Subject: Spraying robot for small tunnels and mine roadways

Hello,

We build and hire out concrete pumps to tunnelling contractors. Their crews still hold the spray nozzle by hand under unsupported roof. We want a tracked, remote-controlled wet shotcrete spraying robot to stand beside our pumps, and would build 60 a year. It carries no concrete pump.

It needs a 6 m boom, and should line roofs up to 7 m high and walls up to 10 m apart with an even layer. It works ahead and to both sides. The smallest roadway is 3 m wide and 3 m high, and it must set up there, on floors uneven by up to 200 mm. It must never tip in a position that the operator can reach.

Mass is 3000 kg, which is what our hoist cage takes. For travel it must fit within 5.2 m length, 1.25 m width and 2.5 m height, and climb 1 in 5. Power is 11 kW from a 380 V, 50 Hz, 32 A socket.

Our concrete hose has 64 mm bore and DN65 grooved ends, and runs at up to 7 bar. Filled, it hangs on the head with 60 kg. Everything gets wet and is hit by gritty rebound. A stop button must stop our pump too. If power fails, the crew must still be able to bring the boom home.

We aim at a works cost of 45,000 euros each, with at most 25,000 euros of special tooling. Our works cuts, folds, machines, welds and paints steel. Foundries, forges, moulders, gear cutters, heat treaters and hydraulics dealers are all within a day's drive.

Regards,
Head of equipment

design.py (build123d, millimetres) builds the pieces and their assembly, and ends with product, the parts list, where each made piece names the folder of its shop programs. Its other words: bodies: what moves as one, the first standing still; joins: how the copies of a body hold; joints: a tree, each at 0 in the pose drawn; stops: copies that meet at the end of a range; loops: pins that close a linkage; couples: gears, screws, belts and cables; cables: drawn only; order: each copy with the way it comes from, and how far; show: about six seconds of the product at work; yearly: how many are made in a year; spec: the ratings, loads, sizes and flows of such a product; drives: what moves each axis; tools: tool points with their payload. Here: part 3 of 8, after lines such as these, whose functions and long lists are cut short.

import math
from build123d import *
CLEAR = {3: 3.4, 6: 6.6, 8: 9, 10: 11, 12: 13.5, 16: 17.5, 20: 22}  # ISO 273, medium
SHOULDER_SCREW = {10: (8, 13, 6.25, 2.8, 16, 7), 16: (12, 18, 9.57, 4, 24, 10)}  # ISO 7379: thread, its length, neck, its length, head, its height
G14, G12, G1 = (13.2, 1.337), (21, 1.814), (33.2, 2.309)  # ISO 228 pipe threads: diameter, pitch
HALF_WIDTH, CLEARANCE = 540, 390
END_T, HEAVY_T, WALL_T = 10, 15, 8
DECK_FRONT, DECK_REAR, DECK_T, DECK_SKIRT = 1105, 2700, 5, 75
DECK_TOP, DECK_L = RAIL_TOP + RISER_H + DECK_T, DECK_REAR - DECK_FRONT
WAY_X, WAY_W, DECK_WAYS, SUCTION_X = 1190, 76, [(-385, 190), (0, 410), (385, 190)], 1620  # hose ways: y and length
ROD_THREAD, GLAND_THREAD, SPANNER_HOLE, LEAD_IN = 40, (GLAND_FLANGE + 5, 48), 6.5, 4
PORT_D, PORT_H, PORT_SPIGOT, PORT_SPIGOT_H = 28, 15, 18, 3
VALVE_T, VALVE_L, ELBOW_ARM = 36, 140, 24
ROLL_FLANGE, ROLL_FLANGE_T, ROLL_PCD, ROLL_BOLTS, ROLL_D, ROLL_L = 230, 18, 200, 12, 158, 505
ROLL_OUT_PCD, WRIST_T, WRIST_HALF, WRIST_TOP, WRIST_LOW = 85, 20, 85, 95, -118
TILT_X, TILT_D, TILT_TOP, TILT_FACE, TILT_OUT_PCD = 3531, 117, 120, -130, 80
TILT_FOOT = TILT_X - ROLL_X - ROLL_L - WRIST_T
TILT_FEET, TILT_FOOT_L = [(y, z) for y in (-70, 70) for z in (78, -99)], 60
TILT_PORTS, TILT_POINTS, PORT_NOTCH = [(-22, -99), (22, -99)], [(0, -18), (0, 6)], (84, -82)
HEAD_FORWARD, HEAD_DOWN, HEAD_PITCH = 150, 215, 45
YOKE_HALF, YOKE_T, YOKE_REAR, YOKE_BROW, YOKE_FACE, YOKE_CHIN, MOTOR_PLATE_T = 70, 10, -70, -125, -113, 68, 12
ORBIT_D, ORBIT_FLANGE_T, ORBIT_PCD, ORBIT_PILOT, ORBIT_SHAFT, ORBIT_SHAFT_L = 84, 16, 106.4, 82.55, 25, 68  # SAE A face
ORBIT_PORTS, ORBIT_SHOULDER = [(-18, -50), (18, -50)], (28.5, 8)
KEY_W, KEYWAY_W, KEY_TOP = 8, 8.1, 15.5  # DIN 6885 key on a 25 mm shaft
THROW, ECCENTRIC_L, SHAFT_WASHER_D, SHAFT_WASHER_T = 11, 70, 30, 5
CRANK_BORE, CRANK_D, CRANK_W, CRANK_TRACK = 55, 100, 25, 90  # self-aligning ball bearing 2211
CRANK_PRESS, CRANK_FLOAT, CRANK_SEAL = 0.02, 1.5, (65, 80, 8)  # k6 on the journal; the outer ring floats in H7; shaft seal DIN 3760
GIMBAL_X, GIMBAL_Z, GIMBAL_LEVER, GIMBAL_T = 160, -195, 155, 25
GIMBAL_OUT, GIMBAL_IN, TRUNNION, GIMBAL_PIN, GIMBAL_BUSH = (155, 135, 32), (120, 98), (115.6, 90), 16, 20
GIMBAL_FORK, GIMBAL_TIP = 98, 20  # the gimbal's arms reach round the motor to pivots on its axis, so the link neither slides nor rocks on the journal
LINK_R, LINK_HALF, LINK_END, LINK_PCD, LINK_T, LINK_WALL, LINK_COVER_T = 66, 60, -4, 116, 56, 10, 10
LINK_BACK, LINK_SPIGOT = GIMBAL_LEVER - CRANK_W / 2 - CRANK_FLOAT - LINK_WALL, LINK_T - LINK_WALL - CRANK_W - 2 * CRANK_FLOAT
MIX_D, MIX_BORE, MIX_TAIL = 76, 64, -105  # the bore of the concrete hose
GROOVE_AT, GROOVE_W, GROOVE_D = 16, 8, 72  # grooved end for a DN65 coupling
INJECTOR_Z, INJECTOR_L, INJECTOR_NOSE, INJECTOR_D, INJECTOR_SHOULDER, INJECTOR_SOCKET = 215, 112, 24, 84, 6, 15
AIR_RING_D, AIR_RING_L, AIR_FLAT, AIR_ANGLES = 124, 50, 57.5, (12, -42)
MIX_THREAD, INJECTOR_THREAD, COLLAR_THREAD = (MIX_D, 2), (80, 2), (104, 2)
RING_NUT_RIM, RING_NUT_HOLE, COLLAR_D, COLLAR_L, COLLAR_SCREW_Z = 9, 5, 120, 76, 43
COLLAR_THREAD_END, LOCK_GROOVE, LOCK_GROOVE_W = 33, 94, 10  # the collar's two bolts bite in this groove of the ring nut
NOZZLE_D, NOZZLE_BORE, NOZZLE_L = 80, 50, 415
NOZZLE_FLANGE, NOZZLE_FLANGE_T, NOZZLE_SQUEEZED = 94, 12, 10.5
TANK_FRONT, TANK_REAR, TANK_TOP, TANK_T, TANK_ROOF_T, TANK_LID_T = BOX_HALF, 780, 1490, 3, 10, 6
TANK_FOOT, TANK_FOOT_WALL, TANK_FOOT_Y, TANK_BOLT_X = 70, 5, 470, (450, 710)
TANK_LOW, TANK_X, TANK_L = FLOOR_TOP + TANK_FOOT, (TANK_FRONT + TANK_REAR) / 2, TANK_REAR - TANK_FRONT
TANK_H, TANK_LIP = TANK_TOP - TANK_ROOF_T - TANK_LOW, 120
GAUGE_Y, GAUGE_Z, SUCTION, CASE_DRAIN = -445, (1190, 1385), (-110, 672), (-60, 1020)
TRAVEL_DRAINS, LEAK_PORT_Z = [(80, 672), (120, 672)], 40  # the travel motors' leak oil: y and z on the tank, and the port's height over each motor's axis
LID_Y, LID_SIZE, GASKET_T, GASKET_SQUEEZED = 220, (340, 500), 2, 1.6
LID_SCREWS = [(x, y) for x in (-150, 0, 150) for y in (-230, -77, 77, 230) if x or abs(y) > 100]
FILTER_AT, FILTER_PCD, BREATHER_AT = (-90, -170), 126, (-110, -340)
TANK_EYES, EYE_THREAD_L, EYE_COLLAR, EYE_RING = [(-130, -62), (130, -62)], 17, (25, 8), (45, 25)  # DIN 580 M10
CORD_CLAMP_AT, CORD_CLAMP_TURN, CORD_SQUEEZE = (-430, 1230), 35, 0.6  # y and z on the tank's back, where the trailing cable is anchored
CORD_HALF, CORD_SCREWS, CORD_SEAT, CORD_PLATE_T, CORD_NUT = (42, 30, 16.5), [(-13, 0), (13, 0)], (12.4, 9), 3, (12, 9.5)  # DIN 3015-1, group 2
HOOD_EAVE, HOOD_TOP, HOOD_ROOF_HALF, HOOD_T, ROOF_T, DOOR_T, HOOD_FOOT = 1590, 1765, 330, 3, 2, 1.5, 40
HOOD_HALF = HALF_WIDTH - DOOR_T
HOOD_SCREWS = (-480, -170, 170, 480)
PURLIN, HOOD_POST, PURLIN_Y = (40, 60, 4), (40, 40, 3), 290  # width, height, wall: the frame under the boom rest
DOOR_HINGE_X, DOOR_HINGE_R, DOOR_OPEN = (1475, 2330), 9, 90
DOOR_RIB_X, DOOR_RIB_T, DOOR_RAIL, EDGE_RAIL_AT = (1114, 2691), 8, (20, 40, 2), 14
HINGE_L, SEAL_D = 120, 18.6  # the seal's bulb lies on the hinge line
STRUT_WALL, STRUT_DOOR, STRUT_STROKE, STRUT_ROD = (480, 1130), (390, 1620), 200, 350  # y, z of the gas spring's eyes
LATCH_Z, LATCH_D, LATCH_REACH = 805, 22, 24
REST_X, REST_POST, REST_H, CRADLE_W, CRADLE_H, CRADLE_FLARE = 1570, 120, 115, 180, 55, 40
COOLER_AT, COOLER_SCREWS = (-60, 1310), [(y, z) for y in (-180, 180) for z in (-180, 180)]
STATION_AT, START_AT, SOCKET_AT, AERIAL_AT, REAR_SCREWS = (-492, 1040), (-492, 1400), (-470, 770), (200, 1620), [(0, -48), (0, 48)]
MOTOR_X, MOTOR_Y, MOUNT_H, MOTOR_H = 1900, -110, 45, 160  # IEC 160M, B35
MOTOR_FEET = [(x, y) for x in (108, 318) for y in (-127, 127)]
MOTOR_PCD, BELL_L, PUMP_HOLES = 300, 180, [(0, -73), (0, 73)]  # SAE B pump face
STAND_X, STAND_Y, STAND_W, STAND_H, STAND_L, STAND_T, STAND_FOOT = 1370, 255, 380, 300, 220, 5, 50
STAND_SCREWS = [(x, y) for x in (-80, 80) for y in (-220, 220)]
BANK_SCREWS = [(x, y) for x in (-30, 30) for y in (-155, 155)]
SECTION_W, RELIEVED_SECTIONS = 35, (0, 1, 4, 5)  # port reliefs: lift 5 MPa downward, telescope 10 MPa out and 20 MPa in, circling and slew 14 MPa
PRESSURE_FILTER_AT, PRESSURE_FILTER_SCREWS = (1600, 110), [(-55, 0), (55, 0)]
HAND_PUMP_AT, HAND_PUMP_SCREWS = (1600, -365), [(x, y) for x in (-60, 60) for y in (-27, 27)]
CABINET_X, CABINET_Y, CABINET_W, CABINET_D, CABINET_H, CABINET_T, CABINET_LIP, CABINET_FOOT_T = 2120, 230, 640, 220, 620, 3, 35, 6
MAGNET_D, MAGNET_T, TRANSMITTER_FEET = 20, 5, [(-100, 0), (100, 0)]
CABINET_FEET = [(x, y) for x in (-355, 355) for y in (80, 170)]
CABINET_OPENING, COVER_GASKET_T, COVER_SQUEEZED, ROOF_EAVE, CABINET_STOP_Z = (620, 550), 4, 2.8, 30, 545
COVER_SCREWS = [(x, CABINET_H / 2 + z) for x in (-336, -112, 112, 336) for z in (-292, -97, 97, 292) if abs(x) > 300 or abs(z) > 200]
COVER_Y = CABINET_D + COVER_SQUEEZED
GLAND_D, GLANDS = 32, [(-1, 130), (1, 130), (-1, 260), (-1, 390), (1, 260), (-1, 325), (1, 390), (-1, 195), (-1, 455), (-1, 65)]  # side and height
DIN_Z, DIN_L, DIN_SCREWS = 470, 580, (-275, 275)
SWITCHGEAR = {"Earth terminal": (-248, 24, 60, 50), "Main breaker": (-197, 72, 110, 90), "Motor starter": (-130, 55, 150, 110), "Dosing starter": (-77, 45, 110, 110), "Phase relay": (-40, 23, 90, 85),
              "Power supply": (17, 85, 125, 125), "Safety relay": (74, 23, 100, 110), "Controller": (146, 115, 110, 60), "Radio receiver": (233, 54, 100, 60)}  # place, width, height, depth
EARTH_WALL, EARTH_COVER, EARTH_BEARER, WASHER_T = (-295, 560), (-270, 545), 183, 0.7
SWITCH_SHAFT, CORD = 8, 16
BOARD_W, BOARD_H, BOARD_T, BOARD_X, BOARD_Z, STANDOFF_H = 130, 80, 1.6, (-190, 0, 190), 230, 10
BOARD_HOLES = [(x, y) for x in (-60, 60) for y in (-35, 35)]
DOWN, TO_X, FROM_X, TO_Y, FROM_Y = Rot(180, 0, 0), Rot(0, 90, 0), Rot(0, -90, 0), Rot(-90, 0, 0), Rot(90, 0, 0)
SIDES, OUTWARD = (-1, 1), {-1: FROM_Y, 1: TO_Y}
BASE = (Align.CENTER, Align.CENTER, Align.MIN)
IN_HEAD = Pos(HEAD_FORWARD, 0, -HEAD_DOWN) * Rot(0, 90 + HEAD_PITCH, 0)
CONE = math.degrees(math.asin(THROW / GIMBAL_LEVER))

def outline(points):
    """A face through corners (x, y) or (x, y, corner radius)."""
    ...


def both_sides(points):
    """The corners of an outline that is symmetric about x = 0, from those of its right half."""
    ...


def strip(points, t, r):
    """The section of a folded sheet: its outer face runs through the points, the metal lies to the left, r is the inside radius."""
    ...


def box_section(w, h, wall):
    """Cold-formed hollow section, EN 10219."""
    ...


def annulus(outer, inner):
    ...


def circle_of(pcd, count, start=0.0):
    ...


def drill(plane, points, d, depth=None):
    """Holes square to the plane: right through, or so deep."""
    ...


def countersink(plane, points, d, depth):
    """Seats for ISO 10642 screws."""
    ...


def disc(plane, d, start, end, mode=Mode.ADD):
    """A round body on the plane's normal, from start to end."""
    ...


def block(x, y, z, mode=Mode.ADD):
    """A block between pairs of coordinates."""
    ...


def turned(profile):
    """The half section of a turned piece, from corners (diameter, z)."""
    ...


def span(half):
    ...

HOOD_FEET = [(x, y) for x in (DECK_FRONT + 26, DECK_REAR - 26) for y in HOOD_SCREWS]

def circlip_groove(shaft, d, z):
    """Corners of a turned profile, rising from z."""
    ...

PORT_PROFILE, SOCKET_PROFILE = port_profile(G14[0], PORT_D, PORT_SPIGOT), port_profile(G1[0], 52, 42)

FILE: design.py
# ---------------------------------------------------------------- Wrist
def make_roll_housing():
    with BuildPart() as housing:
        revolve(turned([(0, -12), (140, -12), (140, 0), (ROLL_FLANGE, 0), (ROLL_FLANGE, ROLL_FLANGE_T), (ROLL_D, ROLL_FLANGE_T), (ROLL_D, 392), (190, 392), (190, 425), (90.2, 425), (90.2, 370), (120.2, 370), (120.2, 30), (0, 30)]), Axis.Z)
        with Locations((0, 0, 384)), PolarLocations(87.5, 12, 15):
            Cylinder(7, 8, align=BASE)  # the end cover's screws
        block((ROLL_D / 2 - 8, ROLL_D / 2 + 22), span(35), (130, 210))  # holding valve
        with Locations(Plane.XZ.offset(4 - ROLL_D / 2)), Locations((-14, 62), (14, 62), (0, 365)):
            Cylinder(8, 7, align=(Align.CENTER, Align.CENTER, Align.MAX))  # bleed and port plugs
        drill(Plane.XY, circle_of(ROLL_PCD, ROLL_BOLTS, 15), CLEAR[12], 2 * ROLL_FLANGE_T)
    return housing.part


def make_roll_shaft():
    with BuildPart() as shaft:
        revolve(turned([(0, 30.2), (120, 30.2), (120, 369.8), (90, 369.8), (90, 425.2), (168, 425.2), (168, 462), (116, 462), (116, ROLL_L), (0, ROLL_L)]), Axis.Z)
        with Locations((0, 0, 462)), PolarLocations(72, 12):
            Cylinder(7.5, 9, align=BASE)  # the output flange's screws
        drill(Plane.XY.offset(ROLL_L), circle_of(ROLL_OUT_PCD, 6, 30), 12, 26)
    return shaft.part


def make_wrist_plate():
    half, roof = PORT_NOTCH[0] / 2, PORT_NOTCH[1]
    with BuildPart() as plate:  # the tilt unit's ports lie open in the notch
        with BuildSketch(Plane.YZ):
            add(outline(both_sides([(half, roof, 8), (half, WRIST_LOW, 4), (WRIST_HALF, WRIST_LOW, 8), (WRIST_HALF, WRIST_TOP, 8)])))
        extrude(amount=WRIST_T)
        drill(Plane.YZ, circle_of(ROLL_OUT_PCD, 6), CLEAR[12])
        drill(Plane.YZ, TILT_FEET, 12)
    return plate.part


def make_tilt_housing():
    with BuildPart() as housing:
        revolve(turned([(70.2, TILT_FACE + 18), (TILT_D, TILT_FACE + 18), (TILT_D, TILT_TOP - 14), (TILT_D + 6, TILT_TOP - 14), (TILT_D + 6, TILT_TOP - 2), (TILT_D + 2, TILT_TOP), (0, TILT_TOP), (0, TILT_TOP - 20), (90.2, TILT_TOP - 20), (90.2, TILT_FACE + 50), (70.2, TILT_FACE + 50)]), Axis.Z)
        for z in {z for _, z in TILT_FEET}:
            with BuildSketch(Plane.XY.offset(z - 13)):
                add(outline([(-TILT_FOOT, -WRIST_HALF), (TILT_FOOT_L - TILT_FOOT, -WRIST_HALF), (TILT_FOOT_L - TILT_FOOT, -57), (0, -57), (0, 57), (TILT_FOOT_L - TILT_FOOT, 57), (TILT_FOOT_L - TILT_FOOT, WRIST_HALF), (-TILT_FOOT, WRIST_HALF)]))
                Circle(50, mode=Mode.SUBTRACT)
            extrude(amount=30)
        with Locations((-42, 24, TILT_TOP)):
            Cylinder(5, 12, align=BASE)  # the bearing's grease nipple
        drill(Plane.YZ, TILT_FEET, CLEAR[12])
        drill(Plane.YZ.offset(-TILT_FOOT), TILT_PORTS, G14[0], 14)
        block((TILT_D / 2 - 2, TILT_D), span(30), (-34, 22), Mode.SUBTRACT)
        drill(Plane.YZ.offset(TILT_D / 2 - 2), TILT_POINTS, G14[0], 10.5)  # test points of the holding valve
    return housing.part


def make_tilt_shaft():
    with BuildPart() as shaft:
        revolve(turned([(0, TILT_FACE), (110, TILT_FACE), (110, TILT_FACE + 17.8), (70, TILT_FACE + 17.8), (70, TILT_FACE + 50.2), (90, TILT_FACE + 50.2), (90, TILT_TOP - 20.2), (0, TILT_TOP - 20.2)]), Axis.Z)
        drill(Plane.XY.offset(TILT_FACE), circle_of(TILT_OUT_PCD, 6), 10, 17)
    return shaft.part


def hose_tail(thread, flats, length, stud=9):
    """A straight fitting; its shoulder lies on z = 0."""
    with BuildPart() as tail:
        with BuildSketch():
            RegularPolygon(flats / 2, 6, major_radius=False)
        extrude(amount=10)
        disc(Plane.XY, thread, -stud, 0)
        disc(Plane.XY, 0.8 * flats, 10, length)
        drill(Plane.XY, [(0, 0)], 0.7 * thread)
    return tail.part


def make_test_coupling():
    with BuildPart() as coupling:  # its check valve is shut and its cap screwed on
        with BuildSketch():
            RegularPolygon(9.5, 6, major_radius=False)
        extrude(amount=10)
        revolve(turned([(0, -9), (G14[0], -9), (G14[0], 10), (15, 10), (15, 72), (19, 74), (19, 97), (16, 100), (0, 100)]), Axis.Z)
    return coupling.part


# ---------------------------------------------------------------- Spray head
def in_head(x, z):
    """A point of the circling motor's frame, seen from the side of the yoke."""
    p = (IN_HEAD * Pos(x, 0, z)).position
    return p.X, p.Z


BROW_TIP = in_head(YOKE_BROW, YOKE_FACE)
BROW_BEND = BROW_TIP[0] + BROW_TIP[1] / math.tan(math.radians(HEAD_PITCH))
CIRCLING_FACE = YOKE_FACE + ORBIT_FLANGE_T
ECCENTRIC_Z = CIRCLING_FACE + ORBIT_SHOULDER[1]


def make_yoke_top():
    with BuildPart() as top:
        with BuildSketch(Plane.XZ):
            add(strip([BROW_TIP, (BROW_BEND, 0), (YOKE_REAR, 0)], YOKE_T, 23))
        extrude(amount=YOKE_HALF, both=True)
        countersink(Plane((0, 0, -YOKE_T), z_dir=(0, 0, -1), x_dir=(1, 0, 0)), circle_of(TILT_OUT_PCD, 6), 10, 2 * YOKE_T)
    return top.part


def make_yoke_face():
    with BuildPart() as face:
        with BuildSketch():
            add(outline([(YOKE_BROW + YOKE_T, -YOKE_HALF), (YOKE_CHIN, -YOKE_HALF), (YOKE_CHIN, YOKE_HALF), (YOKE_BROW + YOKE_T, YOKE_HALF)]))
        extrude(amount=MOTOR_PLATE_T)
        drill(Plane.XY, [(0, 0)], ORBIT_D + 0.6)
        drill(Plane.XY, circle_of(ORBIT_PCD, 4), 10)
    return face.part


def make_yoke_cheek():
    with BuildPart() as cheek:
        with BuildSketch(Plane.XZ):
            add(outline([(YOKE_REAR, 0), in_head(GIMBAL_X, GIMBAL_Z - 45) + (30,), in_head(GIMBAL_X + 45, GIMBAL_Z) + (30,), in_head(YOKE_CHIN + 22, YOKE_FACE) + (10,), BROW_TIP, (BROW_BEND, 0, 33)]))
            with Locations(in_head(0, CIRCLING_FACE + ORBIT_PORTS[0][1])):
                SlotOverall(64, 28, rotation=HEAD_PITCH, mode=Mode.SUBTRACT)  # the motor's fittings
        extrude(amount=WALL_T / 2, both=True)
        drill(Plane.XZ, [in_head(0, GIMBAL_Z)], GIMBAL_BUSH)
    return cheek.part


# The eccentric's journal leans by CONE, so that its axis runs through the swivel. Its profile is measured from there, and is longer than the piece, whose ends are square to the motor's shaft.
ECCENTRIC_FROM, JOURNAL_D, JOURNAL_FROM, JOURNAL_TO = ECCENTRIC_Z - GIMBAL_Z, CRANK_BORE + CRANK_PRESS, GIMBAL_LEVER - CRANK_W / 2, GIMBAL_LEVER + CRANK_W / 2
ECCENTRIC_PROFILE = [(0, ECCENTRIC_FROM - 3), (CRANK_SEAL[0], ECCENTRIC_FROM - 3), (CRANK_SEAL[0], JOURNAL_FROM - 3), (CRANK_SEAL[0] - 3, JOURNAL_FROM), (JOURNAL_D, JOURNAL_FROM),
                     *circlip_groove(CRANK_BORE, JOURNAL_D, JOURNAL_TO), (JOURNAL_D, JOURNAL_TO + 6), (CRANK_BORE - 2, ECCENTRIC_FROM + ECCENTRIC_L + 3), (0, ECCENTRIC_FROM + ECCENTRIC_L + 3)]


def make_eccentric():
    shaft = Plane(Rot(0, -CONE, 0) * Pos(0, 0, ECCENTRIC_FROM))
    with BuildPart() as eccentric:  # it is keyed on the motor's shaft and clamped on its shoulder
        revolve(turned(ECCENTRIC_PROFILE), Axis.Z)
        disc(shaft, 2 * CRANK_D, 0, ECCENTRIC_L, Mode.INTERSECT)
        drill(shaft, [(0, 0)], ORBIT_SHAFT)
        with Locations(shaft):
            Box(KEY_TOP + 0.3, KEYWAY_W, ECCENTRIC_L, align=(Align.MIN, Align.CENTER, Align.MIN), mode=Mode.SUBTRACT)
    return eccentric.part


def make_shaft_washer():
    with BuildPart() as washer:
        Cylinder(SHAFT_WASHER_D / 2, SHAFT_WASHER_T, align=BASE)
        countersink(Plane.XY.offset(SHAFT_WASHER_T), [(0, 0)], 8, 2 * SHAFT_WASHER_T)
    return washer.part


def make_crank_inner_ring():
    with BuildPart() as ring:  # with its balls and seals
        Sphere(CRANK_TRACK / 2)
        Box(CRANK_D, CRANK_D, CRANK_W - 3, mode=Mode.INTERSECT)
        Cylinder(CRANK_BORE / 2 + 6, CRANK_W)
        drill(Plane.XY, [(0, 0)], CRANK_BORE)
    return ring.part


def make_crank_outer_ring():
    with BuildPart() as ring:
        Cylinder(CRANK_D / 2, CRANK_W)
        Sphere(CRANK_TRACK / 2 + 0.05, mode=Mode.SUBTRACT)
    return ring.part


LINK_SCREWS = circle_of(LINK_PCD, 6, 30)


def make_nozzle_link():
    with BuildPart() as link:  # its origin is on the bearing's axis, at its back
        with BuildSketch():
            Circle(LINK_R)
            add(outline([(0, -LINK_R), (GIMBAL_X + LINK_END, -LINK_HALF, 6), (GIMBAL_X + LINK_END, LINK_HALF, 6), (0, LINK_R)]))
            with Locations((GIMBAL_X, 0)):
                Circle(MIX_D / 2, mode=Mode.SUBTRACT)
        extrude(amount=LINK_T)
        drill(Plane.XY.offset(LINK_T), [(0, 0)], CRANK_D, LINK_T - LINK_WALL)
        drill(Plane.XY, [(0, 0)], CRANK_SEAL[1])
        drill(Plane.XY.offset(LINK_T), LINK_SCREWS, 6, 16)
    return link.part


LINK_COVER_PROFILE = [(0, 0), (CRANK_TRACK, 0), (CRANK_TRACK, -LINK_SPIGOT), (CRANK_D - 2, -LINK_SPIGOT), (CRANK_D - 0.1, 1 - LINK_SPIGOT), (CRANK_D - 0.1, 0), (2 * LINK_R, 0),
                      (2 * LINK_R, LINK_COVER_T - 1.5), (2 * LINK_R - 3, LINK_COVER_T), (0, LINK_COVER_T)]


def make_link_cover():
    with BuildPart() as cover:  # it goes on with liquid gasket
        revolve(turned(LINK_COVER_PROFILE), Axis.Z)
        drill(Plane.XY, LINK_SCREWS, CLEAR[6])
    return cover.part


def make_crank_seal():
    shaft, outer, width = CRANK_SEAL[0], CRANK_SEAL[1] + 0.3, CRANK_SEAL[2]  # with DIN 3760's allowance for the press fit
    with BuildPart() as seal:
        revolve(turned([(shaft - 0.4, 0.3), (shaft + 3, 0), (outer, 0), (outer, width), (outer - 4, width), (outer - 4, 2.5), (shaft + 5, 2.5), (shaft + 5, width - 0.5), (shaft + 3, width - 0.5),
                        (shaft - 0.4, width - 2.3), (shaft + 3, 2), (shaft - 0.4, 0.9)]), Axis.Z)
    return seal.part


def make_gimbal_ring():
    length, width, t = GIMBAL_OUT
    half = [(length / 2, width / 2, 16), (-GIMBAL_X - GIMBAL_TIP, width / 2, 4), (-GIMBAL_X - GIMBAL_TIP, GIMBAL_FORK / 2, 4), (-length / 2, GIMBAL_FORK / 2, 24)]
    with BuildPart() as ring:
        with BuildSketch():
            add(outline([*half, *((x, -y, r) for x, y, r in reversed(half))]))
            RectangleRounded(*GIMBAL_IN, 10, mode=Mode.SUBTRACT)
        extrude(amount=t / 2, both=True)
        drill(Plane.YZ, [(0, 0)], GIMBAL_BUSH)
        drill(Plane.XZ, [(-GIMBAL_X, 0)], 12)
    return ring.part


def make_trunnion_block():
    with BuildPart() as trunnion:
        with BuildSketch():
            RectangleRounded(*TRUNNION, 25)
        extrude(amount=GIMBAL_T / 2, both=True)
        drill(Plane.XY, [(0, 0)], MIX_D + 0.1)
        drill(Plane.YZ, [(0, 0)], 12)
    return trunnion.part


def flanged_bush(length):
    with BuildPart() as bush:
        revolve(turned([(GIMBAL_PIN + 0.05, -length), (GIMBAL_BUSH, -length), (GIMBAL_BUSH, 0), (24, 0), (24, 1.9), (GIMBAL_PIN + 0.05, 1.9)]), Axis.Z)
    return bush.part


def shoulder_screw(d, shoulder):
    """ISO 7379; z = 0 is the shoulder's end."""
    thread, length, neck, neck_l, head, head_h = SHOULDER_SCREW[d]
    top = shoulder + head_h
    with BuildPart() as screw:
        revolve(turned([(0, -length), (thread, -length), (thread, -neck_l), (neck, -neck_l), (neck, 0), (d, 0), (d, shoulder), (head, shoulder), (head, top), (0, top)]), Axis.Z)
        with BuildSketch(Plane.XY.offset(top)):
            RegularPolygon(d / 4, 6, major_radius=False)
        extrude(amount=-0.4 * d, mode=Mode.SUBTRACT)
    return screw.part


MIX_L = INJECTOR_Z - MIX_TAIL
MIX_PROFILE = [(MIX_BORE, 0), (MIX_D, 0), (MIX_D, GROOVE_AT), (GROOVE_D, GROOVE_AT), (GROOVE_D, GROOVE_AT + GROOVE_W), (MIX_D, GROOVE_AT + GROOVE_W), (MIX_D, MIX_L - 1), (MIX_D - 2, MIX_L), (MIX_BORE, MIX_L)]


def make_mixing_tube():
    with BuildPart() as tube:
        revolve(turned(MIX_PROFILE), Axis.Z)
    return tube.part


INJECTOR_LANDS = (INJECTOR_D + 4, INJECTOR_D)  # stepped, so that no O-ring passes a port
INJECTOR_RINGS = (INJECTOR_SHOULDER + 5, INJECTOR_SHOULDER + AIR_RING_L - 4)
INJECTOR_JETS = INJECTOR_SHOULDER + AIR_RING_L / 2


def injector_profile():
    (wide, d), end = (land - 0.2 for land in INJECTOR_LANDS), INJECTOR_SHOULDER + AIR_RING_L
    groove = lambda z, half, floor, before, after: [(before, z - half), (floor, z - half), (floor, z + half), (after, z + half)]
    return [(MIX_BORE, 0), (MIX_D + 1, 0), (MIX_D + 1, -4), (MIX_D, -4), (MIX_D, -INJECTOR_SOCKET), (98, -INJECTOR_SOCKET), (100, 1 - INJECTOR_SOCKET), (100, INJECTOR_SHOULDER), (wide, INJECTOR_SHOULDER),
            *groove(INJECTOR_RINGS[0], 2, wide - 4.6, wide, wide), *groove(INJECTOR_JETS, 12, 72, wide, d), *groove(INJECTOR_RINGS[1], 2, d - 4.6, d, d),
            (d, end - 0.5), (76, end - 0.5), (76, end + 4.5), (INJECTOR_THREAD[0], end + 4.5), (INJECTOR_THREAD[0], INJECTOR_L - INJECTOR_NOSE - 2), (76, INJECTOR_L - INJECTOR_NOSE), (76, INJECTOR_L),
            (NOZZLE_BORE, INJECTOR_L), (NOZZLE_BORE, 60)]


def make_injector():
    with BuildPart() as injector:  # a wear part: it unscrews from the mixing tube
        revolve(turned(injector_profile()), Axis.Z)
        for a in (0, 60, 120):
            drill(Plane(Rot(0, 0, a) * Pos(0, 0, INJECTOR_JETS) * TO_X), [(0, 0)], 7)  # air and water jets
        for s in SIDES:
            drill(Plane.XZ.offset(s * 50), [(0, -3)], SPANNER_HOLE, 6)  # for a hook spanner
    return injector.part


AIR_RING_PROFILE = [(INJECTOR_LANDS[0] + 2, 0), (AIR_RING_D - 2, 0), (AIR_RING_D, 1), (AIR_RING_D, AIR_RING_L - 1), (AIR_RING_D - 2, AIR_RING_L), (INJECTOR_D + 1, AIR_RING_L), (INJECTOR_D, AIR_RING_L - 0.5),
                    (INJECTOR_D, AIR_RING_L - 6), (INJECTOR_LANDS[0], AIR_RING_L - 8.2), (INJECTOR_LANDS[0], 2)]
AIR_PORTS = [(Rot(0, 0, a) * Pos(AIR_FLAT, 0, AIR_RING_L / 2) * TO_X, thread) for a, thread in zip(AIR_ANGLES, (G1, G12))]  # ISO 228: air G 1, water G 1/2


def make_air_ring():
    with BuildPart() as ring:
        revolve(turned(AIR_RING_PROFILE), Axis.Z)
        for port, thread in AIR_PORTS:
            with Locations(port):
                Box(2 * AIR_RING_L, AIR_RING_L, 10, align=BASE, mode=Mode.SUBTRACT)  # a flat for the bonded seal
            drill(Plane(port), [(0, 0)], thread[0], 22)
    return ring.part


COLLAR_SEAT = INJECTOR_L - INJECTOR_SHOULDER - AIR_RING_L
LOCK_GROOVE_Z = [COLLAR_SCREW_Z + s * LOCK_GROOVE_W / 2 for s in SIDES]

RING_NUT_PROFILE = [(INJECTOR_THREAD[0], 0), (COLLAR_D - 2, 0), (COLLAR_D, 1), (COLLAR_D, RING_NUT_RIM), (100, RING_NUT_RIM), (100, RING_NUT_RIM + 4), (COLLAR_THREAD[0], RING_NUT_RIM + 4),
                    (COLLAR_THREAD[0], COLLAR_THREAD_END - 2), (100, COLLAR_THREAD_END), (100, LOCK_GROOVE_Z[0]), *((LOCK_GROOVE, z) for z in LOCK_GROOVE_Z), (100, LOCK_GROOVE_Z[1]),
                    (100, COLLAR_SEAT - 1), (98, COLLAR_SEAT), (INJECTOR_THREAD[0], COLLAR_SEAT)]
COLLAR_PROFILE = [(COLLAR_THREAD[0], RING_NUT_RIM), (COLLAR_D - 2, RING_NUT_RIM), (COLLAR_D, RING_NUT_RIM + 1), (COLLAR_D, COLLAR_L - 2), (COLLAR_D - 4, COLLAR_L), (NOZZLE_D + 3, COLLAR_L), (NOZZLE_D + 0.4, COLLAR_L - 2),
                  (NOZZLE_D + 0.4, COLLAR_SEAT + NOZZLE_SQUEEZED), (NOZZLE_FLANGE + 3, COLLAR_SEAT + NOZZLE_SQUEEZED), (NOZZLE_FLANGE + 3, COLLAR_SEAT + 1), (101, COLLAR_SEAT + 1), (101, COLLAR_THREAD_END + 4),
                  (COLLAR_THREAD[0] + 1, COLLAR_THREAD_END + 4), (COLLAR_THREAD[0] + 1, COLLAR_THREAD_END), (COLLAR_THREAD[0], COLLAR_THREAD_END)]
NOZZLE_PROFILE = [(NOZZLE_BORE, 0), (NOZZLE_FLANGE, 0), (NOZZLE_FLANGE, NOZZLE_FLANGE_T), (NOZZLE_D, NOZZLE_FLANGE_T), (NOZZLE_D, NOZZLE_L), (NOZZLE_BORE, NOZZLE_L)]


def make_ring_nut():
    with BuildPart() as nut:  # M80 x 2 inside, M104 x 2 outside; it holds the air ring on the injector
        revolve(turned(RING_NUT_PROFILE), Axis.Z)
        for s in SIDES:
            drill(Plane.XZ.offset(s * COLLAR_D / 2), [(0, RING_NUT_RIM / 2)], RING_NUT_HOLE, 6)  # for a hook spanner
    return nut.part


def make_nozzle_collar():
    with BuildPart() as collar:  # a union nut, M104 x 2: it is tightened on the ring nut's rim, which sets the squeeze of the nozzle's flange, and two bolts lock it
        revolve(turned(COLLAR_PROFILE), Axis.Z)
        drill(Plane.XZ, [(0, COLLAR_SCREW_Z)], 8)
        for s in SIDES:
            drill(Plane.YZ.offset(s * COLLAR_D / 2), [(0, COLLAR_SEAT + 7)], SPANNER_HOLE, 6)  # for a hook spanner
    return collar.part


def make_nozzle():
    with BuildPart() as nozzle:  # polyurethane, 90 Shore A; its flange is its own gasket
        revolve(turned(NOZZLE_PROFILE), Axis.Z)
    return nozzle.part


def make_hose_elbow():
    bend, groove = Axis((110, 0, -35), (0, -1, 0)), annulus(MIX_D + 2, GROOVE_D)
    with BuildPart() as elbow:
        extrude(annulus(MIX_D, MIX_BORE), -35)
        mouth = Plane.XY.offset(-35) * annulus(MIX_D, MIX_BORE)
        revolve(mouth, bend, HEAD_PITCH)
        extrude(mouth.rotate(bend, HEAD_PITCH), -45)
        extrude(Plane.XY.offset(-GROOVE_AT - GROOVE_W) * groove, GROOVE_W, mode=Mode.SUBTRACT)
        extrude((Plane.XY.offset(GROOVE_AT - 80) * groove).rotate(bend, HEAD_PITCH), GROOVE_W, mode=Mode.SUBTRACT)  # the concrete hose is coupled here
    return elbow.part


COUPLING_BOLT_X, COUPLING_EAR = 62, 14


def make_coupling_half():
    keys = GROOVE_AT + GROOVE_W
    half = [(GROOVE_D, keys), (100, keys), (100, -keys), (GROOVE_D, -keys), (GROOVE_D, -GROOVE_AT), (MIX_D, -GROOVE_AT), (MIX_D, GROOVE_AT), (GROOVE_D, GROOVE_AT)]
    with BuildPart() as shell:
        revolve(turned(half), Axis.Z)
        for s in SIDES:
            block((s * 46, s * 74), (0, COUPLING_EAR), span(14))
        block(span(80), (-60, 0.5), span(30), Mode.SUBTRACT)
        drill(Plane.XZ, [(s * COUPLING_BOLT_X, 0) for s in SIDES], CLEAR[10])
    return shell.part


# ---------------------------------------------------------------- Oil tank
def make_tank_shell():
    with BuildPart() as shell:
        with BuildSketch(Plane.XZ):
            add(strip([(-TANK_L / 2, TANK_H), (-TANK_L / 2, 0), (TANK_L / 2, 0), (TANK_L / 2, TANK_LIP)], TANK_T, 4))
        extrude(amount=HALF_WIDTH - TANK_T, both=True)
        drill(Plane.YZ.offset(-TANK_L / 2), [(GAUGE_Y, z - TANK_LOW) for z in GAUGE_Z], PORT_SPIGOT + 0.5, 10)
        drill(Plane.YZ.offset(TANK_L / 2), [(SUCTION[0], SUCTION[1] - TANK_LOW)], 42.5, 10)
        drill(Plane.YZ.offset(TANK_L / 2), [(y, z - TANK_LOW) for y, z in TRAVEL_DRAINS], PORT_SPIGOT + 0.5, 10)
        drill(Plane.XY, [(0, 0)], PORT_SPIGOT + 0.5, 10)  # drain
    return shell.part


def make_tank_back():
    with BuildPart() as back:
        with BuildSketch(Plane.YZ):
            Rectangle(2 * (HALF_WIDTH - TANK_T), TANK_H - TANK_LIP, align=(Align.CENTER, Align.MIN))
        extrude(amount=TANK_T)
        drill(Plane.YZ, [(CASE_DRAIN[0], CASE_DRAIN[1] - TANK_LOW - TANK_LIP)], PORT_SPIGOT + 0.5)  # the pump's leak oil
    return back.part


def make_tank_end():
    with BuildPart() as end:
        with BuildSketch(Plane.XZ):
            add(outline(both_sides([(TANK_L / 2, 0, 4 + TANK_T), (TANK_L / 2, TANK_H)])))
        extrude(amount=TANK_T / 2, both=True)
    return end.part


def make_tank_baffle():
    half = TANK_L / 2 - TANK_T
    with BuildPart() as baffle:  # keeps the returning oil off the suction
        with BuildSketch(Plane.XZ):
            add(outline(both_sides([(half - 50, 0), (half, 50), (half, 380)])))
        extrude(amount=TANK_T / 2, both=True)
    return baffle.part


def make_tank_foot():
    with BuildPart() as foot:
        extrude(Plane.YZ * box_section(TANK_FOOT, TANK_FOOT, TANK_FOOT_WALL), TANK_L / 2 - 15, both=True)
        drill(Plane.XY.offset(-TANK_FOOT / 2), [(x - TANK_X, 0) for x in TANK_BOLT_X], CLEAR[10], 2 * TANK_FOOT_WALL)
    return foot.part


FILTER_SCREWS = [(FILTER_AT[0] + x, FILTER_AT[1] + y) for x, y in circle_of(FILTER_PCD, 4, 45)]


def make_tank_roof():
    with BuildPart() as roof:
        with BuildSketch():
            Rectangle(TANK_L, 2 * HALF_WIDTH)
            with Locations((0, LID_Y)):
                RectangleRounded(LID_SIZE[0] - 80, LID_SIZE[1] - 80, 30, mode=Mode.SUBTRACT)
        extrude(amount=TANK_ROOF_T)
        drill(Plane.XY, [FILTER_AT], 92)
        drill(Plane.XY, [BREATHER_AT], G12[0])
        drill(Plane.XY, TANK_EYES, 10)
        drill(Plane.XY, [(x, LID_Y + y) for x, y in LID_SCREWS] + FILTER_SCREWS, 8)
    return roof.part


def make_tank_lid():
    with BuildPart() as lid:
        with BuildSketch():
            RectangleRounded(*LID_SIZE, 20)
        extrude(amount=TANK_LID_T)
        drill(Plane.XY, LID_SCREWS, CLEAR[8])
    return lid.part


def make_lid_gasket():
    with BuildPart() as gasket:
        with BuildSketch():
            RectangleRounded(*LID_SIZE, 20)
            RectangleRounded(LID_SIZE[0] - 80, LID_SIZE[1] - 80, 30, mode=Mode.SUBTRACT)
        extrude(amount=GASKET_T)
        drill(Plane.XY, LID_SCREWS, CLEAR[8])
    return gasket.part


def make_suction_socket():
    with BuildPart() as socket:  # ISO 228 G 1
        revolve(turned(SOCKET_PROFILE), Axis.Z)
    return socket.part


def make_return_filter():
    with BuildPart() as filter_:
        revolve(turned([(0, -300), (90, -300), (90, 0), (150, 0), (150, 10), (100, 10), (100, 95), (108, 100), (108, 125), (60, 140), (0, 140)]), Axis.Z)
        disc(Plane.YZ.shift_origin((0, 0, 55)), 50, 0, 75)
        drill(Plane.XY, circle_of(FILTER_PCD, 4, 45), CLEAR[8], 20)
    return filter_.part


def make_breather():
    with BuildPart() as breather:
        revolve(turned([(0, -10), (G12[0], -10), (G12[0], 0), (34, 0), (34, 70), (76, 75), (76, 110), (60, 120), (0, 120)]), Axis.Z)
    return breather.part


def make_eye_bolt():
    (collar, height), (outer, inner) = EYE_COLLAR, EYE_RING
    with BuildPart() as bolt:
        revolve(turned([(0, -EYE_THREAD_L), (8, -EYE_THREAD_L), (10, 1 - EYE_THREAD_L), (10, 0), (collar, 0), (collar, height / 2), (6, height), (0, height)]), Axis.Z)
        with Locations(Plane.XZ * Pos(0, outer / 2 + 0.5)):
            Torus((outer + inner) / 4, (outer - inner) / 4)
    return bolt.part


def make_sight_gauge():
    half = (GAUGE_Z[1] - GAUGE_Z[0]) / 2
    with BuildPart() as gauge:
        with BuildSketch():
            SlotCenterToCenter(2 * half, 34)
        extrude(amount=VALVE_T)
        drill(Plane.XY, [(-half, 0), (half, 0)], G14[0] + 0.3)
    return gauge.part


def make_drain_plug():
    with BuildPart() as plug:
        with BuildSketch():
            RegularPolygon(9.5, 6, major_radius=False)
        extrude(amount=7)
        disc(Plane.XY, G14[0], -12, 0)
    return plug.part


# ---------------------------------------------------------------- Power unit and valves
def make_motor():
    along = Plane.YZ
    with BuildPart() as motor:  # the flange's face is x = 0, the shaft points to -x
        with BuildSketch(along.offset(70)):
            Circle(138)
            with PolarLocations(142, 30):
                Rectangle(30, 5)
        extrude(amount=320)
        disc(along, 250, -5, 70)
        disc(along, 350, 0, 16)
        disc(along, 310, 390, 510)  # fan cowl
        for s in SIDES:
            block((80, 346), (s * 95, s * 155), (-MOTOR_H, 20 - MOTOR_H))
            block((135, 290), (s * 70, s * 110), (10 - MOTOR_H, -80))
        block((110, 270), span(80), (130, 240))  # terminal box
        disc(along, 45.2, -5, 380, Mode.SUBTRACT)
        disc(along, 160, 90, 330, Mode.SUBTRACT)
        drill(along, circle_of(MOTOR_PCD, 4, 45), 18.5, 17)
        drill(Plane.XY.offset(-MOTOR_H), MOTOR_FEET, 14.5, 21)
    return motor.part


def make_motor_rotor():
    with BuildPart() as rotor:
        disc(Plane.YZ, 42, -110, 0)
        disc(Plane.YZ, 45, 0, 379)
        disc(Plane.YZ, 159, 90.2, 329.8)
        block((-105, -15), span(6), (0, 24))
    return rotor.part


def make_motor_mount():
    with BuildPart() as mount:
        disc(Plane.XY, 70, 0, MOUNT_H)
        disc(Plane.XY, 12, -14, 0)
        drill(Plane.XY.offset(MOUNT_H), [(0, 0)], 12, 18)
    return mount.part


def make_bell_housing():
    with BuildPart() as bell:
        revolve(turned([(250.1, 0), (350, 0), (350, 22), (262, 22), (180, BELL_L - 24), (180, BELL_L), (101.7, BELL_L), (101.7, BELL_L - 24), (120, BELL_L - 24), (240, 12), (250.1, 8)]), Axis.Z)
        drill(Plane.XY, circle_of(MOTOR_PCD, 4, 45), 16, 23)
        drill(Plane.XY.offset(BELL_L), PUMP_HOLES, 12, 22)
    return bell.part


def make_shaft_coupling():
    with BuildPart() as coupling:
        disc(Plane.XY, 80, 60, 168)
        disc(Plane.XY, 42, 60, 111, Mode.SUBTRACT)
        disc(Plane.XY, 22.2, 130, 168, Mode.SUBTRACT)
        block((0, 24.3), span(6), (60, 111), Mode.SUBTRACT)
        block((0, 14), span(3.2), (130, 168), Mode.SUBTRACT)
        drill(Plane.XZ.offset(40), [(0, 85)], 8, 21)  # set screw
    return coupling.part


def make_pump():
    with BuildPart() as pump:
        with BuildSketch():
            SlotOverall(174, 120, rotation=90)
        extrude(amount=15)
        disc(Plane.XY, 101.6, -9, 0)
        with BuildSketch(Plane.XY.offset(15)):
            RectangleRounded(140, 116, 25)
        extrude(amount=185)
        block((70, 115), span(30), (110, 180))  # load-sensing regulator
        disc(Plane.XY, 25.2, -9, 160, Mode.SUBTRACT)
        disc(Plane.XY, 90, 50, 140, Mode.SUBTRACT)
        drill(Plane.XY, PUMP_HOLES, 14.3, 16)
    return pump.part


def make_pump_rotor():
    with BuildPart() as rotor:
        disc(Plane.XY, 22.2, -46, -9)
        disc(Plane.XY, 25, -9, 159)
        disc(Plane.XY, 89, 50.2, 139.8)
        block((0, 13.8), span(3.2), (-42, -16))
    return rotor.part


def make_grommet():
    with BuildPart() as grommet:
        revolve(turned([(42, 3), (WAY_W + 6, 3), (WAY_W + 6, 0), (WAY_W, 0), (WAY_W, -DECK_T), (WAY_W + 4, -DECK_T), (WAY_W, -DECK_T - 3), (42, -DECK_T - 3)]), Axis.Z)
    return grommet.part


def edge_trim(length):
    with BuildPart() as trim:
        with BuildSketch(Plane.XY.offset(2)):
            SlotOverall(length + 6, WAY_W + 6, rotation=90)
        extrude(amount=-2)
        with BuildSketch():
            SlotOverall(length, WAY_W, rotation=90)
        extrude(amount=-DECK_T)
        with BuildSketch(Plane.XY.offset(-DECK_T)):
            SlotOverall(length + 4, WAY_W + 4, rotation=90)
        extrude(amount=-2)
        with BuildSketch():
            SlotOverall(length - 6, WAY_W - 6, rotation=90)
        extrude(amount=2 * DECK_T, both=True, mode=Mode.SUBTRACT)
    return trim.part


def make_valve_stand():
    half = STAND_W / 2
    with BuildPart() as stand:
        with BuildSketch(Plane.YZ):
            add(strip(both_sides([(half + STAND_FOOT, STAND_T), (half, STAND_T), (half, STAND_H)]), STAND_T, 6))
        extrude(amount=STAND_L / 2, both=True)
        drill(Plane.XY, STAND_SCREWS, CLEAR[8])
        drill(Plane.XY, BANK_SCREWS, CLEAR[8])
    return stand.part


def make_valve_bank():
    with BuildPart() as bank:  # eight sections with a hand lever and a coil at each end, on a foot plate
        block(span(45), span(170), (0, 12))
        block(span(55), span(140), (12, 110))
        with Locations(*[(0, SECTION_W * (k - 3.5), 60) for k in range(8)]):
            Cylinder(16, 250, rotation=(0, 90, 0))
            with Locations((-28, 0, 50), (28, 0, 50)):
                Cylinder(11, 24)  # working ports
        with Locations(*[(105, SECTION_W * (k - 3.5), 70) for k in range(8)]):
            Cylinder(5, 130, align=BASE)  # hand levers
            with Locations((0, 0, 110)):
                Cylinder(11, 40, align=BASE)
        drill(Plane.XY, BANK_SCREWS, CLEAR[8], 13)
    return bank.part


def make_boom_valve_bank():
    with BuildPart() as bank:
        add(make_valve_bank())
        with Locations(*[(0, SECTION_W * (k - 3.5), 95) for k in RELIEVED_SECTIONS]):
            Cylinder(10, 170, rotation=(0, 90, 0))  # a relief cartridge at each working port
    return bank.part


def make_hand_pump():
    with BuildPart() as pump:  # its lever lies down until it is needed
        block(span(75), span(38), (0, 8))
        block(span(40), span(38), (8, 90))
        disc(Plane.XY, 24, 90, 125)
        block((-40, 45), span(14), (120, 150))
        disc(Plane.YZ.shift_origin((0, 0, 135)), 22, 45, 550)
        drill(Plane.XY, HAND_PUMP_SCREWS, CLEAR[8], 9)
    return pump.part


def make_radio_transmitter():
    with BuildPart() as transmitter:  # it is kept on the cabinet, and worn on a belt at work
        with BuildSketch():
            RectangleRounded(280, 150, 25)
        extrude(amount=100)
        with Locations(Plane.XY.offset(100)):
            Cylinder(16, 25, align=BASE)  # stop button
            with GridLocations(160, 0, 2, 1):
                Cylinder(12, 60, align=BASE)  # joysticks
        drill(Plane.XY, TRANSMITTER_FEET, MAGNET_D + 0.1, MAGNET_T)
    return transmitter.part


def make_magnet():
    with BuildPart() as magnet:
        disc(Plane.XY, MAGNET_D, 0, MAGNET_T)
    return magnet.part


def make_pressure_filter():
    with BuildPart() as filter_:
        block(span(70), span(35), (0, 8))
        block(span(42), span(42), (8, 80))
        revolve(turned([(0, 80), (76, 80), (76, 250), (50, 270), (0, 270)]), Axis.Z)
        drill(Plane.XY, PRESSURE_FILTER_SCREWS, CLEAR[8], 9)
    return filter_.part


def make_oil_cooler():
    with BuildPart() as cooler:
        block(span(200), span(200), (0, 65))
        disc(Plane.XY, 340, 65, 115)
        disc(Plane.XY, 310, 75, 115, Mode.SUBTRACT)
        disc(Plane.XY, 110, 65, 150)  # fan motor
        disc(Plane.XY, 18, 150, 170)  # its plug
        drill(Plane.XY.offset(170), [(0, 0)], 8, 15)
        drill(Plane.XY, COOLER_SCREWS, 8, 18)
    return cooler.part


# ---------------------------------------------------------------- Cabinet
def make_cabinet_body():
    half, depth = CABINET_W / 2, CABINET_D - CABINET_T
    with BuildPart() as body:  # seam-welded to its foot, roof and flange
        with BuildSketch():
            add(strip([(-half, depth), (-half, 0), (half, 0), (half, depth)], CABINET_T, 4))
        extrude(amount=CABINET_H)
        drill(Plane.XZ, [*((x, DIN_Z) for x in DIN_SCREWS), EARTH_WALL], CLEAR[6])
        drill(Plane.XZ, [(u + x, BOARD_Z + z) for u in BOARD_X for x, z in BOARD_HOLES], 3)
        for s, z in GLANDS:
            drill(Plane.YZ.offset(s * half), [(CABINET_D / 2, z)], GLAND_D + 0.5, 10)
        drill(Plane.YZ.offset(-half), [(CABINET_D / 2 + y, CABINET_STOP_Z) for y, _ in circle_of(96, 2)], CLEAR[6], 10)
        drill(Plane.YZ.offset(-half), [(CABINET_D / 2, CABINET_STOP_Z)], 20, 10)  # under the stop station's own seal
    return body.part


def cabinet_frame(height, t):
    with BuildPart() as frame:
        with BuildSketch(Plane.XZ), Locations((0, CABINET_H / 2)):
            RectangleRounded(CABINET_W + 2 * CABINET_LIP, height, 5)
            RectangleRounded(*CABINET_OPENING, 10, mode=Mode.SUBTRACT)
        extrude(amount=-t)
        drill(Plane.XZ, COVER_SCREWS, CLEAR[6])
    return frame.part


def make_cabinet_flange():
    return cabinet_frame(CABINET_H, CABINET_T)


def make_cabinet_gasket():
    return cabinet_frame(CABINET_H - 4, COVER_GASKET_T)


def make_cabinet_foot():
    with BuildPart() as foot:
        with BuildSketch():
            with Locations((0, CABINET_D / 2 - 5)):
                RectangleRounded(CABINET_W + 110, CABINET_D + 10, 8)
        extrude(amount=CABINET_FOOT_T)
        drill(Plane.XY, CABINET_FEET, CLEAR[8])
    return foot.part


def make_cabinet_roof():
    with BuildPart() as roof:
        with BuildSketch():
            with Locations((0, (CABINET_D + ROOF_EAVE - 4) / 2)):
                RectangleRounded(CABINET_W + 2 * CABINET_LIP, CABINET_D + ROOF_EAVE + 4, 3)  # it drips clear of the cover
        extrude(amount=CABINET_T)
    return roof.part


def make_cabinet_cover():
    with BuildPart() as cover:
        with BuildSketch(Plane.XZ):
            with Locations((0, CABINET_H / 2)):
                RectangleRounded(CABINET_W + 2 * CABINET_LIP, CABINET_H - 4, 5)
        extrude(amount=-CABINET_T)
        drill(Plane.XZ, [*COVER_SCREWS, EARTH_COVER], CLEAR[6])
        drill(Plane.XZ, [(SWITCHGEAR["Main breaker"][0], DIN_Z)], 14)  # under the handle's own seal
    return cover.part


def make_din_rail():
    with BuildPart() as rail:  # EN 60715, 35 x 7.5
        with BuildSketch(Plane.YZ):
            add(outline(both_sides([(13.5, 0), (13.5, 6.5), (17.5, 6.5), (17.5, 7.5), (12.5, 7.5), (12.5, 1)])))
        extrude(amount=DIN_L / 2, both=True)
        drill(Plane.XY, [(x, 0) for x in DIN_SCREWS], CLEAR[6])
    return rail.part


def rail_device(w, h, depth):
    with BuildPart() as device:
        block(span(w / 2), span(h / 2), (4, 0.7 * depth))
        block(span(w / 2), span(23), (4, depth))
        block(span(w), span(17.5), (6.5, 7.5), Mode.SUBTRACT)  # its clip round the rail
        block(span(w), span(15), (0, 7.5), Mode.SUBTRACT)
    return device.part


def make_main_breaker():
    _, *size = SWITCHGEAR["Main breaker"]
    with BuildPart() as breaker:  # its shaft reaches through the cover
        add(rail_device(*size))
        block(span(SWITCH_SHAFT / 2), span(SWITCH_SHAFT / 2), (size[2], COVER_Y + 20))
    return breaker.part


def make_switch_handle():
    with BuildPart() as handle:
        disc(Plane.XY, 64, 0, 12)
        with BuildSketch(Plane.XY.offset(12)):
            SlotOverall(62, 16, rotation=90)
        extrude(amount=22)
        block(span(SWITCH_SHAFT / 2), span(SWITCH_SHAFT / 2), (0, 20), Mode.SUBTRACT)
    return handle.part


def make_driver_board():
    with BuildPart() as board:  # six channels for 24 V valve coils
        Box(BOARD_W, BOARD_H, BOARD_T, align=BASE)
        drill(Plane.XY, BOARD_HOLES, 3.2)
    return board.part


def make_standoff():
    with BuildPart() as standoff:
        with BuildSketch():
            RegularPolygon(2.75, 6, major_radius=False)
        extrude(amount=STANDOFF_H)
        disc(Plane.XY, 3, -4, 0)
        drill(Plane.XY.offset(STANDOFF_H), [(0, 0)], 3, 7)
    return standoff.part


def make_earth_lug():
    with BuildPart() as lug:
        extrude(annulus(12, 6.4), 1)
        block((5, 14), span(2.5), (0, 1))
        disc(Plane.YZ.shift_origin((0, 0, 3.2)), 6, 10, 24)
    return lug.part


def make_cord_clamp_plate():
    with BuildPart() as plate:
        Box(*CORD_HALF[:2], CORD_PLATE_T, align=BASE)
        with Locations(*CORD_SCREWS):
            Cylinder(CORD_NUT[0] / 2, CORD_NUT[1], align=BASE)
        drill(Plane.XY, CORD_SCREWS, 6)
    return plate.part


def make_cord_clamp_half():
    with BuildPart() as half:
        Box(*CORD_HALF, align=BASE)
        drill(Plane.XZ, [(0, 0)], CORD - CORD_SQUEEZE)
        drill(Plane.XY, CORD_SCREWS, CLEAR[6])
        drill(Plane.XY.offset(CORD_HALF[2]), CORD_SCREWS, *CORD_SEAT)
    return half.part


def cable_gland(bore):
    with BuildPart() as gland_:
        with BuildSketch():
            RegularPolygon(18, 6, major_radius=False)
        extrude(amount=6)
        revolve(turned([(0, -11), (GLAND_D, -11), (GLAND_D, 6), (35, 8), (35, 24), (28, 31), (0, 31)]), Axis.Z)
        drill(Plane.XY, [(0, 0)], bore)
    return gland_.part


def lock_nut(thread, flats):
    with BuildPart() as nut:
        with BuildSketch():
            RegularPolygon(flats / 2, 6, major_radius=False)
        extrude(amount=6)
        drill(Plane.XY, [(0, 0)], thread)
    return nut.part


# ---------------------------------------------------------------- Enclosure
HOOD_SLOPE = math.atan2(HOOD_TOP - HOOD_EAVE, HOOD_HALF - HOOD_ROOF_HALF)
DOOR_AXIS = (HOOD_ROOF_HALF, HOOD_TOP + ROOF_T)


def gable():
    """An end wall with its foot turned in toward +x; z = 0 is the deck."""
    top, eave = HOOD_TOP - DECK_TOP, HOOD_EAVE - DECK_TOP
    with BuildPart() as wall:
        with BuildSketch(Plane.XZ):
            add(strip([(0, top), (0, 0), (HOOD_FOOT, 0)], HOOD_T, 4))
        extrude(amount=HOOD_HALF, both=True)
        with BuildSketch(Plane.YZ):
            add(outline(both_sides([(HOOD_HALF, 0), (HOOD_HALF, eave, 4), (HOOD_ROOF_HALF, top)])))
        extrude(amount=HOOD_FOOT, mode=Mode.INTERSECT)
        drill(Plane.XY, [(HOOD_FEET[0][0] - DECK_FRONT, y) for y in HOOD_SCREWS], CLEAR[8], 10)
    return wall.part


def make_front_gable():
    with BuildPart() as wall:
        add(gable())
        with BuildSketch(Plane.YZ):
            add(outline(both_sides([(390, 60, 15), (390, 1535 - DECK_TOP, 15)])))  # hoses and cooling air pass here
            add(outline(both_sides([(280, 1575 - DECK_TOP, 10), (280, 1715 - DECK_TOP, 10)])))
        extrude(amount=HOOD_T, mode=Mode.SUBTRACT)
    return wall.part


def make_rear_gable():
    seen = lambda at, points: [(-at[0] - y, at[1] - DECK_TOP + z) for y, z in points]
    with BuildPart() as wall:
        add(gable())
        with BuildSketch(Plane.YZ):
            with Locations(*seen(COOLER_AT, [(0, 0)])), GridLocations(0, 32, 1, 10):
                SlotOverall(300, 18)  # the cooler's grille
        extrude(amount=HOOD_T, mode=Mode.SUBTRACT)
        drill(Plane.YZ, seen(COOLER_AT, COOLER_SCREWS), CLEAR[8])
        drill(Plane.YZ, [p for at in (STATION_AT, SOCKET_AT, START_AT) for p in seen(at, REAR_SCREWS)], CLEAR[6])
        drill(Plane.YZ, [p for at in (STATION_AT, SOCKET_AT, START_AT) for p in seen(at, [(0, 0)])], 30)
        drill(Plane.YZ, seen(AERIAL_AT, [(0, 0)]), 12.5)
    return wall.part


def make_roof():
    with BuildPart() as roof:
        Box(DECK_L, 2 * (HOOD_ROOF_HALF - DOOR_HINGE_R), ROOF_T, align=BASE)
    return roof.part


def make_purlin():
    with BuildPart() as purlin:
        extrude(Plane.YZ * box_section(*PURLIN), DECK_L / 2 - HOOD_T, both=True)
    return purlin.part


def make_rest_bearer():
    with BuildPart() as bearer:
        extrude(Plane.YZ * box_section(*PURLIN), PURLIN_Y - PURLIN[0] / 2, both=True)
    return bearer.part


def make_hood_post():
    with BuildPart() as post:
        extrude(box_section(*HOOD_POST), HOOD_TOP - PURLIN[1] - DECK_TOP - HOOD_T)
    return post.part


def make_rest_post():
    with BuildPart() as post:
        extrude(box_section(REST_POST, REST_POST, 4), REST_H)
    return post.part


def make_rest_cradle():
    with BuildPart() as cradle:  # its flared wings lead the boom in
        with BuildSketch(Plane.YZ):
            add(strip(both_sides([(-CRADLE_W / 2 - CRADLE_FLARE, CRADLE_H), (-CRADLE_W / 2, 0)]), DECK_T, 6))
        extrude(amount=REST_POST / 2 + 5, both=True)
    return cradle.part


def under_door(along, depth):
    """A point so far down the door's slope from its hinge and so far inside it, measured from the hinge."""
    return along * math.cos(HOOD_SLOPE) - depth * math.sin(HOOD_SLOPE), -ROOF_T - along * math.sin(HOOD_SLOPE) - depth * math.cos(HOOD_SLOPE)


DOOR_SIDE, DOOR_LOW, DOOR_EAVE = HOOD_HALF - DOOR_AXIS[0], DECK_TOP + 5 - DOOR_AXIS[1], HOOD_EAVE - DOOR_AXIS[1]
DOOR_EDGE = DOOR_HINGE_R - ROOF_T * math.sin(HOOD_SLOPE)


def make_door():
    with BuildPart() as door:  # its origin is the middle of its hinge line
        with BuildSketch(Plane.YZ):
            add(strip([under_door(DOOR_EDGE, 0), (DOOR_SIDE, DOOR_EAVE), (DOOR_SIDE, DOOR_LOW)], DOOR_T, 3))
        extrude(amount=DECK_L / 2, both=True)
        drill(Plane.XZ, [(0, LATCH_Z - DOOR_AXIS[1])], LATCH_D + 0.5)
    return door.part


def make_door_rib():
    with BuildPart() as rib:
        with BuildSketch(Plane.YZ):
            add(outline([under_door(EDGE_RAIL_AT, 0), (DOOR_SIDE, DOOR_EAVE, 4), (DOOR_SIDE, DOOR_LOW + 40), (DOOR_SIDE - 20, DOOR_LOW + 60), (DOOR_SIDE - 28, DOOR_EAVE - 60, 60),
                         under_door(135, 100) + (22,), under_door(EDGE_RAIL_AT, 22)]))
        extrude(amount=DOOR_RIB_T / 2, both=True)
        drill(Plane.YZ, [(STRUT_DOOR[0] - DOOR_AXIS[0], STRUT_DOOR[1] - DOOR_AXIS[1])], CLEAR[8])
    return rib.part


def make_door_rail():
    with BuildPart() as rail:  # one near the foot, and one under the hinges that takes the gas springs' push to them
        extrude(Plane.YZ * box_section(*DOOR_RAIL), (DOOR_RIB_X[1] - DOOR_RIB_X[0] - DOOR_RIB_T) / 2, both=True)
    return rail.part


def make_hinge_pin_half():
    with BuildPart() as half:  # its leaf is welded on the roof
        block(span(60), (-30, -DOOR_HINGE_R), (0, 3))
        disc(Plane.YZ, 8, -60, 60)
        for ends in ((-60, -20.2), (20.2, 60)):
            disc(Plane.YZ, 15, *ends)
            block(ends, (-DOOR_HINGE_R, -5), (0, 3))
    return half.part


def make_hinge_socket_half():
    skin = DOOR_T - ROOF_T * math.cos(HOOD_SLOPE)
    with BuildPart() as half:  # its leaf is welded on the door
        block(span(60), (DOOR_HINGE_R, 30), (skin, skin + 3))
        block(span(20), (5, DOOR_HINGE_R), (skin, skin + 3))
        disc(Plane.YZ, 15, -20, 20)
        drill(Plane.YZ, [(0, 0)], 8.1)
    return half.part


def hinge_seal(length):
    with BuildPart() as seal:  # its tail is stuck on the roof, and the door's edge turns about its bulb
        with BuildSketch(Plane.YZ):
            Circle(SEAL_D / 2)
            add(outline([(-30, 0), (0, 0), (0, 2), (-30, 2)]))
            Circle(SEAL_D / 2 - 2, mode=Mode.SUBTRACT)
        extrude(amount=length / 2, both=True)
    return seal.part


END_SEAL_L, MIDDLE_SEAL_L = DOOR_HINGE_X[0] - HINGE_L / 2 - DECK_FRONT - HOOD_T, DOOR_HINGE_X[1] - DOOR_HINGE_X[0] - HINGE_L


STRUT_L = math.dist(STRUT_WALL, STRUT_DOOR)
STRUT_OUT = round(math.dist(STRUT_WALL, (DOOR_AXIS[0] + DOOR_AXIS[1] - STRUT_DOOR[1], DOOR_AXIS[1] + STRUT_DOOR[0] - DOOR_AXIS[0])) - STRUT_L, 2)  # until the door stands square
